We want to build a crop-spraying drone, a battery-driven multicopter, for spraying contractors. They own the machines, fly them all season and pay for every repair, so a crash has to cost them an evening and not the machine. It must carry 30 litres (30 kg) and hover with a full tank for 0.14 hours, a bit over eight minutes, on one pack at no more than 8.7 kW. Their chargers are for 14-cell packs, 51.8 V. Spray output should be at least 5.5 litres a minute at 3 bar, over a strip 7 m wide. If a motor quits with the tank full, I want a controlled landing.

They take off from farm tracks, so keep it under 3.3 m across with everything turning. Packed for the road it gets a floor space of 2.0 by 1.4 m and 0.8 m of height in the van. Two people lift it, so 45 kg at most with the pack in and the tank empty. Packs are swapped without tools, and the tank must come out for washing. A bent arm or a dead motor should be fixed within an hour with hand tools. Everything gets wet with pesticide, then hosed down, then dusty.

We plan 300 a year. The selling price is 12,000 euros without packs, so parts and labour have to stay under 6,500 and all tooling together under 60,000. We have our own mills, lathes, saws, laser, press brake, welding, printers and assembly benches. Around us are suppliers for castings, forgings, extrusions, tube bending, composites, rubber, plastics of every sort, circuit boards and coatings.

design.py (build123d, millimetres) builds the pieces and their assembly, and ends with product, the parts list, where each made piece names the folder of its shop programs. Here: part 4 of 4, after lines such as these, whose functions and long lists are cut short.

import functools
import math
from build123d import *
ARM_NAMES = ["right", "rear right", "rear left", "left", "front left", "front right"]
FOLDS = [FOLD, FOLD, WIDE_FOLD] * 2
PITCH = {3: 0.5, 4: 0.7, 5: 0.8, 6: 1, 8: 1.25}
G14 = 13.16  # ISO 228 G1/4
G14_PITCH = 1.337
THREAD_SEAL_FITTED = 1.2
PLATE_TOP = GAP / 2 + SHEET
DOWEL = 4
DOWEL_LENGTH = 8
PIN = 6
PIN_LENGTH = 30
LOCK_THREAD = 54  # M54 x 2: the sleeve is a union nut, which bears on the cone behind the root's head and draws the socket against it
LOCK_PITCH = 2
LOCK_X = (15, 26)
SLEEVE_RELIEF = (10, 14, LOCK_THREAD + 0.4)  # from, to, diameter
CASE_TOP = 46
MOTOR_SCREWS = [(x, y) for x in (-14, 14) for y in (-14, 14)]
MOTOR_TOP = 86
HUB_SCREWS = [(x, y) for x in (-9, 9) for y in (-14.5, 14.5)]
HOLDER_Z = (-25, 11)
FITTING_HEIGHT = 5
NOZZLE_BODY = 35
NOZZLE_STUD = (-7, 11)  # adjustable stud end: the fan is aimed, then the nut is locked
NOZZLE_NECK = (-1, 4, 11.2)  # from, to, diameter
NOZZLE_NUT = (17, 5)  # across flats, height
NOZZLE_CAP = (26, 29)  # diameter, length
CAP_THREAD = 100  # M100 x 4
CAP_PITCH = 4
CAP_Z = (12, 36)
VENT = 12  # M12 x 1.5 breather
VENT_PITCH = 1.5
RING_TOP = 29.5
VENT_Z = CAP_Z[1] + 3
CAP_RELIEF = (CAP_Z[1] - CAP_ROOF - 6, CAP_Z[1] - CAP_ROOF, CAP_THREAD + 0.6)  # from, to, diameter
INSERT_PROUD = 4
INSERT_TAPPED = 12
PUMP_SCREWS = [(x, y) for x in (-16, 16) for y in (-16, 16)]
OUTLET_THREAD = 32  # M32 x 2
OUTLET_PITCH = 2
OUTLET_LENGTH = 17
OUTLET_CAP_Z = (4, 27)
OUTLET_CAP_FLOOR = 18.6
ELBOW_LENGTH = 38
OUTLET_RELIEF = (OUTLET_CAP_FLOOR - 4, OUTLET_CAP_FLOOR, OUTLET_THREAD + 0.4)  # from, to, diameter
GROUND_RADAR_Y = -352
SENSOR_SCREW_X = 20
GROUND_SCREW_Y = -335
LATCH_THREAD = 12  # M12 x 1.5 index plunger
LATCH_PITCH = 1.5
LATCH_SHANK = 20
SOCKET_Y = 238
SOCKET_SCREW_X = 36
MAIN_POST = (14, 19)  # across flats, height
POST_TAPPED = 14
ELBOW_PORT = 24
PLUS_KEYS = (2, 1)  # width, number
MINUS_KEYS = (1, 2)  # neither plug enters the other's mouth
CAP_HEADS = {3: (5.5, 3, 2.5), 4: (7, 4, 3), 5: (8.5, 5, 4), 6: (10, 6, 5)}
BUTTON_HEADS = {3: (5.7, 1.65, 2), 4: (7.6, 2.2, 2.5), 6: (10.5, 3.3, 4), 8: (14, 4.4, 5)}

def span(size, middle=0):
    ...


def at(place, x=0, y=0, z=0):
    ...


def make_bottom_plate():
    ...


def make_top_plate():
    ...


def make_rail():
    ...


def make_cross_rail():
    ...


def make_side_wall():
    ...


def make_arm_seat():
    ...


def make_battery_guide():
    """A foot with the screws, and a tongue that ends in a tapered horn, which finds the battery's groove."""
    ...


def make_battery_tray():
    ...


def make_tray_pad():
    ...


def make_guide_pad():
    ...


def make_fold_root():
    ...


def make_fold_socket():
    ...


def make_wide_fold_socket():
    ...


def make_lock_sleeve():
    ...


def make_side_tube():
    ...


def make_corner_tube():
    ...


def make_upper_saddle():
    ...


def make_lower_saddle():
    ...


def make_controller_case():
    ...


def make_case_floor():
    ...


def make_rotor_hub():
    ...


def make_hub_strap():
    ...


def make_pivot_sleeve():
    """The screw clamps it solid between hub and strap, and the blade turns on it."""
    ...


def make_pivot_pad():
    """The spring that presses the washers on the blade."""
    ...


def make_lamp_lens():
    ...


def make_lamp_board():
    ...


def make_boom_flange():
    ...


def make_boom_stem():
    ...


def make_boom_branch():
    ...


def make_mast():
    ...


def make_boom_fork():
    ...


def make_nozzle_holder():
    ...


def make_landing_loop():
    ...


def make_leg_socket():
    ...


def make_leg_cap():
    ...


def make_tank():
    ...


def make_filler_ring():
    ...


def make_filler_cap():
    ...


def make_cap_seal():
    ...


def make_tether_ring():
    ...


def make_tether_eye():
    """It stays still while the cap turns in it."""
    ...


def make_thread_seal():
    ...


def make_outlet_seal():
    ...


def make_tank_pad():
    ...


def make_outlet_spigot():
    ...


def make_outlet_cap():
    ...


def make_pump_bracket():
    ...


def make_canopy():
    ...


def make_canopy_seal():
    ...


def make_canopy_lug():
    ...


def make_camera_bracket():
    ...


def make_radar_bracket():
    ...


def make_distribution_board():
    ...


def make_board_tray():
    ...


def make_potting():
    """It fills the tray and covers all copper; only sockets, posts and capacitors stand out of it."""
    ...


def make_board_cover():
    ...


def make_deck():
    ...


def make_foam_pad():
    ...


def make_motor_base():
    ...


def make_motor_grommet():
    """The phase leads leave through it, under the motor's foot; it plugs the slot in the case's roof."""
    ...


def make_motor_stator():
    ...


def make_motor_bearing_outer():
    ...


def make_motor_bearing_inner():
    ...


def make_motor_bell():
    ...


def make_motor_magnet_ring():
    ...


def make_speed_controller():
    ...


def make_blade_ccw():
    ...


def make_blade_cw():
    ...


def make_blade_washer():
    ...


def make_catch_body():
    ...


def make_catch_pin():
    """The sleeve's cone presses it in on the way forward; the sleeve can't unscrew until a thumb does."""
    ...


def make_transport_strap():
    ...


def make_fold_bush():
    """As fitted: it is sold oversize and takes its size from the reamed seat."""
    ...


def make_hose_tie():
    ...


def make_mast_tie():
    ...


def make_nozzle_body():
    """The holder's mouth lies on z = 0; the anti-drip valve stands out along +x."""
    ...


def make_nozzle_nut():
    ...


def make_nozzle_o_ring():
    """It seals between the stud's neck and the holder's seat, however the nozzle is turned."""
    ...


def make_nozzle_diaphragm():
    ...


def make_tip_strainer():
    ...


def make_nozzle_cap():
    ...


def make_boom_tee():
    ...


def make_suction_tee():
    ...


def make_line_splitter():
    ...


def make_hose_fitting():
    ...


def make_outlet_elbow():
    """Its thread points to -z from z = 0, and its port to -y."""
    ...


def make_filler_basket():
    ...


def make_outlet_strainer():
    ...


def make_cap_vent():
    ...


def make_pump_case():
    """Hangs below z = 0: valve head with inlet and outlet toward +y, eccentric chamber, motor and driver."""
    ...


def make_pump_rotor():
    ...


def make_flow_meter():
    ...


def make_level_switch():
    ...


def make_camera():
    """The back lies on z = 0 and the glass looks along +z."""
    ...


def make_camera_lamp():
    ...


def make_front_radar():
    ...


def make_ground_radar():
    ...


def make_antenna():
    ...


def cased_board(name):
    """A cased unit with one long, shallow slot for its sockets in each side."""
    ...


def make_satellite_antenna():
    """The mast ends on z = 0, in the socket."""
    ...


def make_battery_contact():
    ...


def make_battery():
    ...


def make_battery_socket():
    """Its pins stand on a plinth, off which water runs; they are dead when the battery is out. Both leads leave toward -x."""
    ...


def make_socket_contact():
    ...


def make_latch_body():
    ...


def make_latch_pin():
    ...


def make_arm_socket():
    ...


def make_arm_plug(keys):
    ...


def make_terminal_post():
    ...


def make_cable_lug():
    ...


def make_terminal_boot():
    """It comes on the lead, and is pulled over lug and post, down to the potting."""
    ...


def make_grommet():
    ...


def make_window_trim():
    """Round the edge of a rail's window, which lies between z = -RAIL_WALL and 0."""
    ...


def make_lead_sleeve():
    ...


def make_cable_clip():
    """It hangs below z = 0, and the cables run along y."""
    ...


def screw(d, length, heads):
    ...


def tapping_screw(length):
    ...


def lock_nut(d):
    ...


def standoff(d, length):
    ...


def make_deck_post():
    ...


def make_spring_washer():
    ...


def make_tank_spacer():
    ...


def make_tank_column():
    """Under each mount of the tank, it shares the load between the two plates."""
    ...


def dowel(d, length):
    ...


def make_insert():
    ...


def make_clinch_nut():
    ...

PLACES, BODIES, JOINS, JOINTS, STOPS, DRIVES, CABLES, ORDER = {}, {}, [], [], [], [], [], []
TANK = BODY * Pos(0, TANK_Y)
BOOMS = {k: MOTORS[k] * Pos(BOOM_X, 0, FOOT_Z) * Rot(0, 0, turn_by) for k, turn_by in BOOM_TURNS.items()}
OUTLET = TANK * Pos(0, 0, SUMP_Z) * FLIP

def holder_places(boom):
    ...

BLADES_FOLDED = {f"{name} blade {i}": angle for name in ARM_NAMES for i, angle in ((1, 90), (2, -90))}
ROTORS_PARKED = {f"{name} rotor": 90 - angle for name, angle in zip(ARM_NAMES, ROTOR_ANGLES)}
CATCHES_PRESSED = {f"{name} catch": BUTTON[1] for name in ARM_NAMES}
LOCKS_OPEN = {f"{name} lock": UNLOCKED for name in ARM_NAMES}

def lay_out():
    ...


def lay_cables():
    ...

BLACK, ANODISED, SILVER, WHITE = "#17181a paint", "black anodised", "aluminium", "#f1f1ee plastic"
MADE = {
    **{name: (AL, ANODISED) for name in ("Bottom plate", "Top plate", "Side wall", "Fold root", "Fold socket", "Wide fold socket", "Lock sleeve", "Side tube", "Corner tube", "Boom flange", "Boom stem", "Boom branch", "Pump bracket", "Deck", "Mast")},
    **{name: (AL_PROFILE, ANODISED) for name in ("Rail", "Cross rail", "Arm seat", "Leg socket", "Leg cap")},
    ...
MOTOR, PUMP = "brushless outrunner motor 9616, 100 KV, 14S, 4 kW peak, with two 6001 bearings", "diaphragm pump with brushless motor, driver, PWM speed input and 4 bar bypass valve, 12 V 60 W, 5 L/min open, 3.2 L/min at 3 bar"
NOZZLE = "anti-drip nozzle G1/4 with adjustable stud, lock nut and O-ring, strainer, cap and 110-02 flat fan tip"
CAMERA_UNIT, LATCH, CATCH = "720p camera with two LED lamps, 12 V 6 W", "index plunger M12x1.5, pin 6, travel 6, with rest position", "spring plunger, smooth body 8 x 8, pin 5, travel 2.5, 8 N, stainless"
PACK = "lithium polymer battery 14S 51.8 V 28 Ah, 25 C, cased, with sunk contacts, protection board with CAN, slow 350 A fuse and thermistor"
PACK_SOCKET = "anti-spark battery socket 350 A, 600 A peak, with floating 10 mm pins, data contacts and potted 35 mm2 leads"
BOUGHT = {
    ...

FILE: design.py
    "Nozzle body": (NOZZLE, "acetal (POM)", "black plastic", 22), "Nozzle diaphragm": (NOZZLE, "rubber FKM", "black rubber", 0.6), "Tip strainer": (NOZZLE, "stainless steel 316", "stainless", 1), "Nozzle cap": (NOZZLE, "acetal (POM)", "#d8c81e plastic", 7),
    "Nozzle nut": (NOZZLE, "acetal (POM)", "black plastic", 0.8), "Nozzle O-ring": (NOZZLE, "rubber FKM", "black rubber", 0.2), "Insert": ("blind knurled brass insert for rotational mouldings, M6, 12 x 16", "brass", "brass", 11.6),
    "Boom tee": ("push-in reducing tee 8-6-6 with mounting ear", "acetal (POM)", "black plastic", 8), "Suction tee": ("push-in tee 10 with mounting ear", "acetal (POM)", "black plastic", 18), "Line splitter": ("push-in Y connector 8", "acetal (POM)", "black plastic", 14),
    "Outlet elbow": ("extended push-in elbow G1/4, 10 mm tube", "PP", "#7a6250 plastic", 14), "Cap vent": ("breather valve M12x1.5", "PP", "dark grey plastic", 4),
    "Filler basket": ("filler strainer basket 78, 50 mesh", "PP", "white plastic", 25), "Outlet strainer": ("suction strainer 18, 80 mesh", "stainless steel 316", "stainless", 5),
    "Pump case": (PUMP, "PP", "black plastic", 300), "Pump rotor": (PUMP, "steel", "steel", 90),
    "Flow meter": ("twin impeller flow meter with Hall sensors, 5 V, 8 mm push-in ports", "acetal (POM)", "#2a2c2e plastic", 90), "Level switch": ("capacitive level switch 5 V", "ABS", "black plastic", 12),
    "Camera": (CAMERA_UNIT, "ABS", "black plastic", 70), "Camera lamp": (CAMERA_UNIT, "PC", "#f4f2e4 plastic", 2),
    "Front radar": ("24 GHz obstacle radar 12 V 2 W", "ASA", "#232c3c plastic", 100), "Ground radar": ("24 GHz terrain radar 12 V 2 W", "ASA", "#1c2420 plastic", 110),
    "Antenna": ("2.4 GHz rod antenna with M6 bulkhead", "TPE", "black plastic", 15), "Satellite antenna": ("satellite receiver with compass 5 V, CAN, with socket for a 20 mm mast", "ASA", "black plastic", 50),
    "Flight controller": ("flight controller 5 V with gyros, accelerometers and barometer", "aluminium", "#30343a paint", 90), "Power module": ("power module 60 V to 5 V and 12 V, 3 A", "aluminium", BLACK, 40),
    "Pump regulator": ("pump regulator 60 V to 12 V, 25 A, with a PWM speed output for each of two pumps", "aluminium", BLACK, 70), "Bus hub": ("CAN bus hub 12 V, with two 5 V sensor ports", "ABS", "black plastic", 40), "Radio": ("2.4 GHz radio link 12 V 6 W with fan", "aluminium", BLACK, 75),
    "Battery": (PACK, "PC-ABS V0", "#2b2d30 plastic", 9980), "Battery contact": (PACK, "copper", "gold", 25), "Battery socket": (PACK_SOCKET, "PA6-GF30 V0", "black plastic", 70), "Socket contact": (PACK_SOCKET, "copper", "gold", 48),
    "Latch body": (LATCH, "stainless steel 304", "stainless", 16), "Latch pin": (LATCH, "stainless steel 304", "black", 16),
    "Arm socket": ("twin board socket for 6 mm bullet plugs, keyed and sealed, 80 A, 150 A peak", "PA6", "#e8b410 plastic", 16), "Arm plug": ("6 mm bullet plug in a single-pole housing keyed for plus, 80 A, 150 A peak", "PA6", "#e8b410 plastic", 6),
    "Arm return plug": ("6 mm bullet plug in a single-pole housing keyed for minus, 80 A, 150 A peak", "PA6", "#e8b410 plastic", 6),
    "Cable lug": ("tubular cable lug 35 mm2, M8", "copper", "tin", 22), "Terminal post": ("tinned copper solder-in power terminal M8, 19 high, 350 A, 600 A peak", "copper", "tin", 26),
    "Terminal boot": ("insulating boot for an M8 cable lug, 35 mm2", "silicone", "black rubber", 8), "Potting": ("soft two-part polyurethane potting compound, heat-conducting", "polyurethane rubber", "dark grey rubber", 150),
}
STANDARD = {"Seat dowel": f"ISO2338 {DOWEL}x{DOWEL_LENGTH}", "Clinch nut": "CLINCH M4"}
FASTENERS = {"Cap screw": "ISO4762", "Button screw": "ISO7380", "Lock nut": "ISO10511", "Tapping screw": "TAPPING"}  # screws in tapped metal are set with medium thread locker


def thread(d, start, end, male=False, pitch=None):
    return {"male": male, "d": d, "pitch": pitch or PITCH[d], "from": start, "to": end}


def tapped(d, places, z):
    return [thread(d, (x, y, z[0]), (x, y, z[1])) for x, y in places]


SENSOR_HOLES = [(x, 0) for x in span(2 * SENSOR_SCREW_X)]
THREADS = {
    **{name: [thread(LOCK_THREAD, (LOCK_X[0], 0, 0), (LOCK_X[1], 0, 0), True, LOCK_PITCH)] for name in ("Fold socket", "Wide fold socket")},
    "Lock sleeve": [thread(LOCK_THREAD, (SLEEVE_RELIEF[1], 0, 0), (LOCK_X[1], 0, 0), False, LOCK_PITCH)],
    "Filler ring": [thread(CAP_THREAD, (0, 0, CAP_Z[0]), (0, 0, RING_TOP), True, CAP_PITCH)],
    "Filler cap": [thread(CAP_THREAD, (0, 0, CAP_Z[0]), (0, 0, CAP_RELIEF[0]), False, CAP_PITCH), thread(VENT, (0, 0, CAP_RELIEF[1]), (0, 0, VENT_Z), False, VENT_PITCH)],
    "Outlet spigot": [thread(OUTLET_THREAD, (0, 0, 6), (0, 0, OUTLET_LENGTH), True, OUTLET_PITCH)],
    "Outlet cap": [thread(OUTLET_THREAD, (0, 0, OUTLET_CAP_Z[0]), (0, 0, OUTLET_RELIEF[0]), False, OUTLET_PITCH), thread(G14, (0, 0, OUTLET_CAP_FLOOR), (0, 0, OUTLET_CAP_Z[1]), False, G14_PITCH)],
    "Motor base": tapped(4, MOTOR_SCREWS, (CASE_TOP, CASE_TOP + 8)), "Motor bell": tapped(4, HUB_SCREWS, (MOTOR_TOP, MOTOR_TOP - 5.5)), "Pump case": tapped(3, PUMP_SCREWS, (0, -8)),
    "Nozzle body": [thread(G14, (0, 0, neck), (0, 0, end), True, G14_PITCH) for neck, end in zip(NOZZLE_NECK, NOZZLE_STUD)], "Nozzle nut": [thread(G14, (0, 0, 0), (0, 0, -NOZZLE_NUT[1]), False, G14_PITCH)],
    "Outlet elbow": [thread(G14, (0, 0, 0), (0, 0, -7), True, G14_PITCH)], "Cap vent": [thread(VENT, (0, 0, 0), (0, 0, -7), True, VENT_PITCH)],
    "Camera": tapped(3, SENSOR_HOLES, (0, 8)), "Front radar": tapped(4, SENSOR_HOLES, (0, 9)), "Ground radar": tapped(4, [(x, GROUND_RADAR_Y - GROUND_SCREW_Y) for x, _ in SENSOR_HOLES], (0, 9)),
    "Antenna": [thread(6, (0, 0, 0), (0, 0, 11), True)], "Insert": tapped(6, [(0, 0)], (INSERT_PROUD, INSERT_PROUD - INSERT_TAPPED)), "Terminal post": tapped(8, [(0, 0)], (MAIN_POST[1], MAIN_POST[1] - POST_TAPPED)),
    "Battery socket": tapped(4, [(x, SOCKET_Y) for x in span(2 * SOCKET_SCREW_X)], (PLATE_TOP, PLATE_TOP + 7)), "Latch body": [thread(LATCH_THREAD, (0, 0, -1), (0, 0, -LATCH_SHANK), True, LATCH_PITCH)],
    "Deck post": [thread(4, (0, 0, -1.05), (0, 0, -8), True), *tapped(4, [(0, 0)], (20, 12))],
}


def piece(name):
    kind, _, size = name.rpartition(" ")
    if name in MADE:
        entry = {"folder": name.lower().replace(" ", "_"), "material": MADE[name][0], "finish": MADE[name][1]}
    elif name in BOUGHT:
        entry = dict(zip(("bought", "material", "finish", "grams"), BOUGHT[name]))
    elif name in STANDARD:
        entry = {"bought": STANDARD[name], "material": "stainless steel 304", "finish": "stainless"}
    elif kind == "Standoff":
        d, length = map(int, size[1:].split("x"))
        entry = {"bought": f"aluminium hexagon standoff {size}, female-female", "material": "aluminium", "finish": "#b3202c paint", "grams": round(length * d * d / 200, 1), "threads": tapped(d, [(0, 0)], (0, length))}
    else:
        entry = {"bought": f"{FASTENERS[kind]} {size}", "material": "stainless steel 304", "finish": "stainless"}
    return entry | ({"threads": THREADS[name]} if name in THREADS else {}) | ({"flexible": True} if name in ("Hose tie", "Mast tie", "Grommet") else {})


def placed(name, shape):
    return [place * shape for place in PLACES[name]]


if __name__ == "__main__":
    lay_out()
    lay_cables()
    assembly = Compound(children=[
        *placed("Bottom plate", make_bottom_plate()),  # Bottom plate
        *placed("Cable clip", make_cable_clip()),  # Cable clip
        *placed("Grommet", make_grommet()),  # Grommet
        *placed("Tank column", make_tank_column()),  # Tank column
        *placed("Rail", make_rail()),  # Rail
        *placed("Clinch nut", make_clinch_nut()),  # Clinch nut
        *placed("Guide pad", make_guide_pad()),  # Guide pad
        *placed("Window trim", make_window_trim()),  # Window trim
        *placed("Cross rail", make_cross_rail()),  # Cross rail
        *placed("Battery tray", make_battery_tray()),  # Battery tray
        *placed("Tray pad", make_tray_pad()),  # Tray pad
        *placed("Canopy lug", make_canopy_lug()),  # Canopy lug
        *placed("Camera bracket", make_camera_bracket()),  # Camera bracket
        *placed("Camera", make_camera()),  # Camera
        *placed("Camera lamp", make_camera_lamp()),  # Camera lamp
        *placed("Radar bracket", make_radar_bracket()),  # Radar bracket
        *placed("Front radar", make_front_radar()),  # Front radar
        *placed("Ground radar", make_ground_radar()),  # Ground radar
        *placed("Antenna", make_antenna()),  # Antenna
        *placed("Distribution board", make_distribution_board()),  # Distribution board
        *placed("Arm socket", make_arm_socket()),  # Arm socket
        *placed("Terminal post", make_terminal_post()),  # Terminal post
        *placed("Board tray", make_board_tray()),  # Board tray
        *placed("Potting", make_potting()),  # Potting
        *placed("Terminal boot", make_terminal_boot()),  # Terminal boot
        *placed("Spring washer", make_spring_washer()),  # Spring washer
        *placed("Cable lug", make_cable_lug()),  # Cable lug
        *placed("Arm plug", make_arm_plug(PLUS_KEYS)),  # Arm plug
        *placed("Arm return plug", make_arm_plug(MINUS_KEYS)),  # Arm return plug
        *placed("Fold socket", make_fold_socket()),  # Fold socket
        *placed("Fold bush", make_fold_bush()),  # Fold bush
        *placed("Fold root", make_fold_root()),  # Fold root
        *placed("Fold pin", dowel(PIN, PIN_LENGTH)),  # Fold pin
        *placed("Catch body", make_catch_body()),  # Catch body
        *placed("Catch pin", make_catch_pin()),  # Catch pin
        *placed("Lock sleeve", make_lock_sleeve()),  # Lock sleeve
        *placed("Arm seat", make_arm_seat()),  # Arm seat
        *placed("Seat dowel", dowel(DOWEL, DOWEL_LENGTH)),  # Seat dowel
        *placed("Wide fold socket", make_wide_fold_socket()),  # Wide fold socket
        *placed("Side wall", make_side_wall()),  # Side wall
        *placed("Top plate", make_top_plate()),  # Top plate
        *placed("Battery guide", make_battery_guide()),  # Battery guide
        *placed("Battery socket", make_battery_socket()),  # Battery socket
        *placed("Socket contact", make_socket_contact()),  # Socket contact
        *placed("Leg socket", make_leg_socket()),  # Leg socket
        *placed("Landing loop", make_landing_loop()),  # Landing loop
        *placed("Leg cap", make_leg_cap()),  # Leg cap
        *placed("Side tube", make_side_tube()),  # Side tube
        *placed("Controller case", make_controller_case()),  # Controller case
        *placed("Motor base", make_motor_base()),  # Motor base
        *placed("Motor stator", make_motor_stator()),  # Motor stator
        *placed("Motor grommet", make_motor_grommet()),  # Motor grommet
        *placed("Motor bearing outer", make_motor_bearing_outer()),  # Motor bearing outer
        *placed("Motor bell", make_motor_bell()),  # Motor bell
        *placed("Motor magnet ring", make_motor_magnet_ring()),  # Motor magnet ring
        *placed("Motor bearing inner", make_motor_bearing_inner()),  # Motor bearing inner
        *placed("Case floor", make_case_floor()),  # Case floor
        *placed("Speed controller", make_speed_controller()),  # Speed controller
        *placed("Upper saddle", make_upper_saddle()),  # Upper saddle
        *placed("Lead sleeve", make_lead_sleeve()),  # Lead sleeve
        *placed("Lower saddle", make_lower_saddle()),  # Lower saddle
        *placed("Lamp lens", make_lamp_lens()),  # Lamp lens
        *placed("Lamp board", make_lamp_board()),  # Lamp board
        *placed("Transport strap", make_transport_strap()),  # Transport strap
        *placed("Corner tube", make_corner_tube()),  # Corner tube
        *placed("Board cover", make_board_cover()),  # Board cover
        *placed("Deck post", make_deck_post()),  # Deck post
        *placed("Deck", make_deck()),  # Deck
        *placed("Foam pad", make_foam_pad()),  # Foam pad
        *placed("Flight controller", cased_board("Flight controller")),  # Flight controller
        *placed("Power module", cased_board("Power module")),  # Power module
        *placed("Pump regulator", cased_board("Pump regulator")),  # Pump regulator
        *placed("Bus hub", cased_board("Bus hub")),  # Bus hub
        *placed("Radio", cased_board("Radio")),  # Radio
        *placed("Mast", make_mast()),  # Mast
        *placed("Satellite antenna", make_satellite_antenna()),  # Satellite antenna
        *placed("Mast tie", make_mast_tie()),  # Mast tie
        *placed("Tank", make_tank()),  # Tank
        *placed("Filler ring", make_filler_ring()),  # Filler ring
        *placed("Outlet spigot", make_outlet_spigot()),  # Outlet spigot
        *placed("Insert", make_insert()),  # Insert
        *placed("Outlet strainer", make_outlet_strainer()),  # Outlet strainer
        *placed("Outlet seal", make_outlet_seal()),  # Outlet seal
        *placed("Outlet cap", make_outlet_cap()),  # Outlet cap
        *placed("Thread seal", make_thread_seal()),  # Thread seal
        *placed("Outlet elbow", make_outlet_elbow()),  # Outlet elbow
        *placed("Pump bracket", make_pump_bracket()),  # Pump bracket
        *placed("Pump case", make_pump_case()),  # Pump case
        *placed("Pump rotor", make_pump_rotor()),  # Pump rotor
        *placed("Tank spacer", make_tank_spacer()),  # Tank spacer
        *placed("Tank pad", make_tank_pad()),  # Tank pad
        *placed("Level switch", make_level_switch()),  # Level switch
        *placed("Flow meter", make_flow_meter()),  # Flow meter
        *placed("Tether ring", make_tether_ring()),  # Tether ring
        *placed("Filler basket", make_filler_basket()),  # Filler basket
        *placed("Filler cap", make_filler_cap()),  # Filler cap
        *placed("Cap seal", make_cap_seal()),  # Cap seal
        *placed("Tether eye", make_tether_eye()),  # Tether eye
        *placed("Cap vent", make_cap_vent()),  # Cap vent
        *placed("Suction tee", make_suction_tee()),  # Suction tee
        *placed("Line splitter", make_line_splitter()),  # Line splitter
        *placed("Boom flange", make_boom_flange()),  # Boom flange
        *placed("Boom stem", make_boom_stem()),  # Boom stem
        *placed("Boom fork", make_boom_fork()),  # Boom fork
        *placed("Boom tee", make_boom_tee()),  # Boom tee
        *placed("Boom branch", make_boom_branch()),  # Boom branch
        *placed("Nozzle holder", make_nozzle_holder()),  # Nozzle holder
        *placed("Hose fitting", make_hose_fitting()),  # Hose fitting
        *placed("Nozzle body", make_nozzle_body()),  # Nozzle body
        *placed("Nozzle nut", make_nozzle_nut()),  # Nozzle nut
        *placed("Nozzle O-ring", make_nozzle_o_ring()),  # Nozzle O-ring
        *placed("Nozzle diaphragm", make_nozzle_diaphragm()),  # Nozzle diaphragm
        *placed("Tip strainer", make_tip_strainer()),  # Tip strainer
        *placed("Nozzle cap", make_nozzle_cap()),  # Nozzle cap
        *placed("Hose tie", make_hose_tie()),  # Hose tie
        *placed("Rotor hub", make_rotor_hub()),  # Rotor hub
        *placed("Pivot sleeve", make_pivot_sleeve()),  # Pivot sleeve
        *placed("Blade washer", make_blade_washer()),  # Blade washer
        *placed("Blade CCW", make_blade_ccw()),  # Blade CCW
        *placed("Pivot pad", make_pivot_pad()),  # Pivot pad
        *placed("Hub strap", make_hub_strap()),  # Hub strap
        *placed("Blade CW", make_blade_cw()),  # Blade CW
        *placed("Canopy seal", make_canopy_seal()),  # Canopy seal
        *placed("Canopy", make_canopy()),  # Canopy
        *placed("Battery", make_battery()),  # Battery
        *placed("Battery contact", make_battery_contact()),  # Battery contact
        *placed("Latch body", make_latch_body()),  # Latch body
        *placed("Latch pin", make_latch_pin()),  # Latch pin
        *placed("Button screw M3x8", screw(3, 8, BUTTON_HEADS)),  # Button screw M3x8
        *placed("Button screw M4x10", screw(4, 10, BUTTON_HEADS)),  # Button screw M4x10
        *placed("Button screw M4x16", screw(4, 16, BUTTON_HEADS)),  # Button screw M4x16
        *placed("Button screw M4x8", screw(4, 8, BUTTON_HEADS)),  # Button screw M4x8
        *placed("Button screw M6x10", screw(6, 10, BUTTON_HEADS)),  # Button screw M6x10
        *placed("Button screw M6x25", screw(6, 25, BUTTON_HEADS)),  # Button screw M6x25
        *placed("Button screw M8x16", screw(8, 16, BUTTON_HEADS)),  # Button screw M8x16
        *placed("Cap screw M3x16", screw(3, 16, CAP_HEADS)),  # Cap screw M3x16
        *placed("Cap screw M3x20", screw(3, 20, CAP_HEADS)),  # Cap screw M3x20
        *placed("Cap screw M3x35", screw(3, 35, CAP_HEADS)),  # Cap screw M3x35
        *placed("Cap screw M3x40", screw(3, 40, CAP_HEADS)),  # Cap screw M3x40
        *placed("Cap screw M4x10", screw(4, 10, CAP_HEADS)),  # Cap screw M4x10
        *placed("Cap screw M4x12", screw(4, 12, CAP_HEADS)),  # Cap screw M4x12
        *placed("Cap screw M4x14", screw(4, 14, CAP_HEADS)),  # Cap screw M4x14
        *placed("Cap screw M4x16", screw(4, 16, CAP_HEADS)),  # Cap screw M4x16
        *placed("Cap screw M4x25", screw(4, 25, CAP_HEADS)),  # Cap screw M4x25
        *placed("Cap screw M4x40", screw(4, 40, CAP_HEADS)),  # Cap screw M4x40
        *placed("Cap screw M5x65", screw(5, 65, CAP_HEADS)),  # Cap screw M5x65
        *placed("Cap screw M6x16", screw(6, 16, CAP_HEADS)),  # Cap screw M6x16
        *placed("Cap screw M6x55", screw(6, 55, CAP_HEADS)),  # Cap screw M6x55
        *placed("Cap screw M6x70", screw(6, 70, CAP_HEADS)),  # Cap screw M6x70
        *placed("Lock nut M3", lock_nut(3)),  # Lock nut M3
        *placed("Lock nut M4", lock_nut(4)),  # Lock nut M4
        *placed("Lock nut M5", lock_nut(5)),  # Lock nut M5
        *placed("Lock nut M6", lock_nut(6)),  # Lock nut M6
        *placed("Standoff M4x30", standoff(4, 30)),  # Standoff M4x30
        *placed("Standoff M4x50", standoff(4, 50)),  # Standoff M4x50
        *placed("Tapping screw 2.9x16", tapping_screw(16)),  # Tapping screw 2.9x16
    ])

    spin = {f"{name} rotor": ROTORS_PARKED[f"{name} rotor"] + (-1) ** k * 2160 for k, name in enumerate(ARM_NAMES)}
    product = {
        "name": "Six-rotor crop spraying drone, 30 litres",
        "yearly": 300,
        "pieces": {name: piece(name) for name in PLACES},
        "bodies": {"frame": ["Bottom plate-1"], **BODIES},
        "joins": JOINS,
        "joints": JOINTS,
        "stops": STOPS,
        "drives": DRIVES,
        "tools": [{"on": "Tank-1", "at": at(TANK, 0, 0, -20), "payload_kg": 30}],
        "carries": [{"on": ["Tank-1"], "newtons": 300}],
        "balances": True,
        # Rail 51.8 V: 14S 28 Ah battery with its protection board and slow 350 A fuse, through the anti-spark socket, a pair of 35 mm2 silicone leads and two M8 posts to the distribution board;
        #   Six motors: each by two bullet plugs and two 6 mm2 leads to its speed controller (80 A, 120 A peak; 29 A in a hover), and three phase leads through the case's roof and the motor's foot.
        #   The controllers sense the rotor from the phases and brake it electrically, so there are no encoders or brakes. Each takes its command by a signal lead from the flight controller.
        #   In each fold a braided sleeve covers the three leads.
        #   Six lamps, 12 V 55 mA: a twin lead from each speed controller.
        # Rails 5 V and 12 V, 3 A: power module, by a twin lead from a fused feed of the board. One twin lead takes 5 V to the flight controller, which feeds the satellite receiver.
        #   Two twin leads take 12 V to the radio (two aerial leads, and a video lead from the camera) and to the bus hub, which has a lead each to the camera, the two radars, the flow meter and the level switch.
        # Rail 12 V, 10 A: pump regulator (25 A), by a twin lead from the other fused feed. A three-core lead takes supply (5 A) and speed signal to each pump, whose driver is built in;
        #   the flight controller sets or stops each pump by its side of the flow meter.
        # Stop: the pilot's kill switch, by radio, disarms all speed controllers; on the ground the battery is lifted out of its socket. No button is fitted.
        # The white lines are the spray hoses: tank, tee, two pumps, flow meter, two Y connectors, four boom tees, eight nozzles.
        "cables": CABLES,
        "order": ORDER,
        "show": [
            {"light": True, "seconds": 0.3},
            {"move": {**spin, "left pump": 3600, "right pump": 3600}, "seconds": 3, "steady": True},
            {"move": CATCHES_PRESSED, "seconds": 0.1},
            {"move": {**BLADES_FOLDED, **LOCKS_OPEN}, "seconds": 1},
            {"move": {f"{name} fold": fold for name, fold in zip(ARM_NAMES, FOLDS)}, "seconds": 1.7},
        ],
        "spec": {"grams": 41900, "volts": 51.8, "watts": 9000, "size": [None, None, 727], "run_hours": 0.14, "flows": [
            {"of": "water", "bar": 0.05, "in": at(TANK, 0, 0, -100), "out": at(OUTLET, 0, 2 - ELBOW_PORT, OUTLET_CAP_Z[1] + THREAD_SEAL_FITTED + ELBOW_LENGTH - 10), "bore": 6},
            {"of": "water", "bar": 3, "in": at(holder_places(BOOMS[0])[0], 0, 0, HOLDER_Z[1] + FITTING_HEIGHT - 1), "out": at(holder_places(BOOMS[0])[0], 0, 0, HOLDER_Z[0] - NOZZLE_BODY - NOZZLE_CAP[1] + 2), "bore": 1}]},
    }
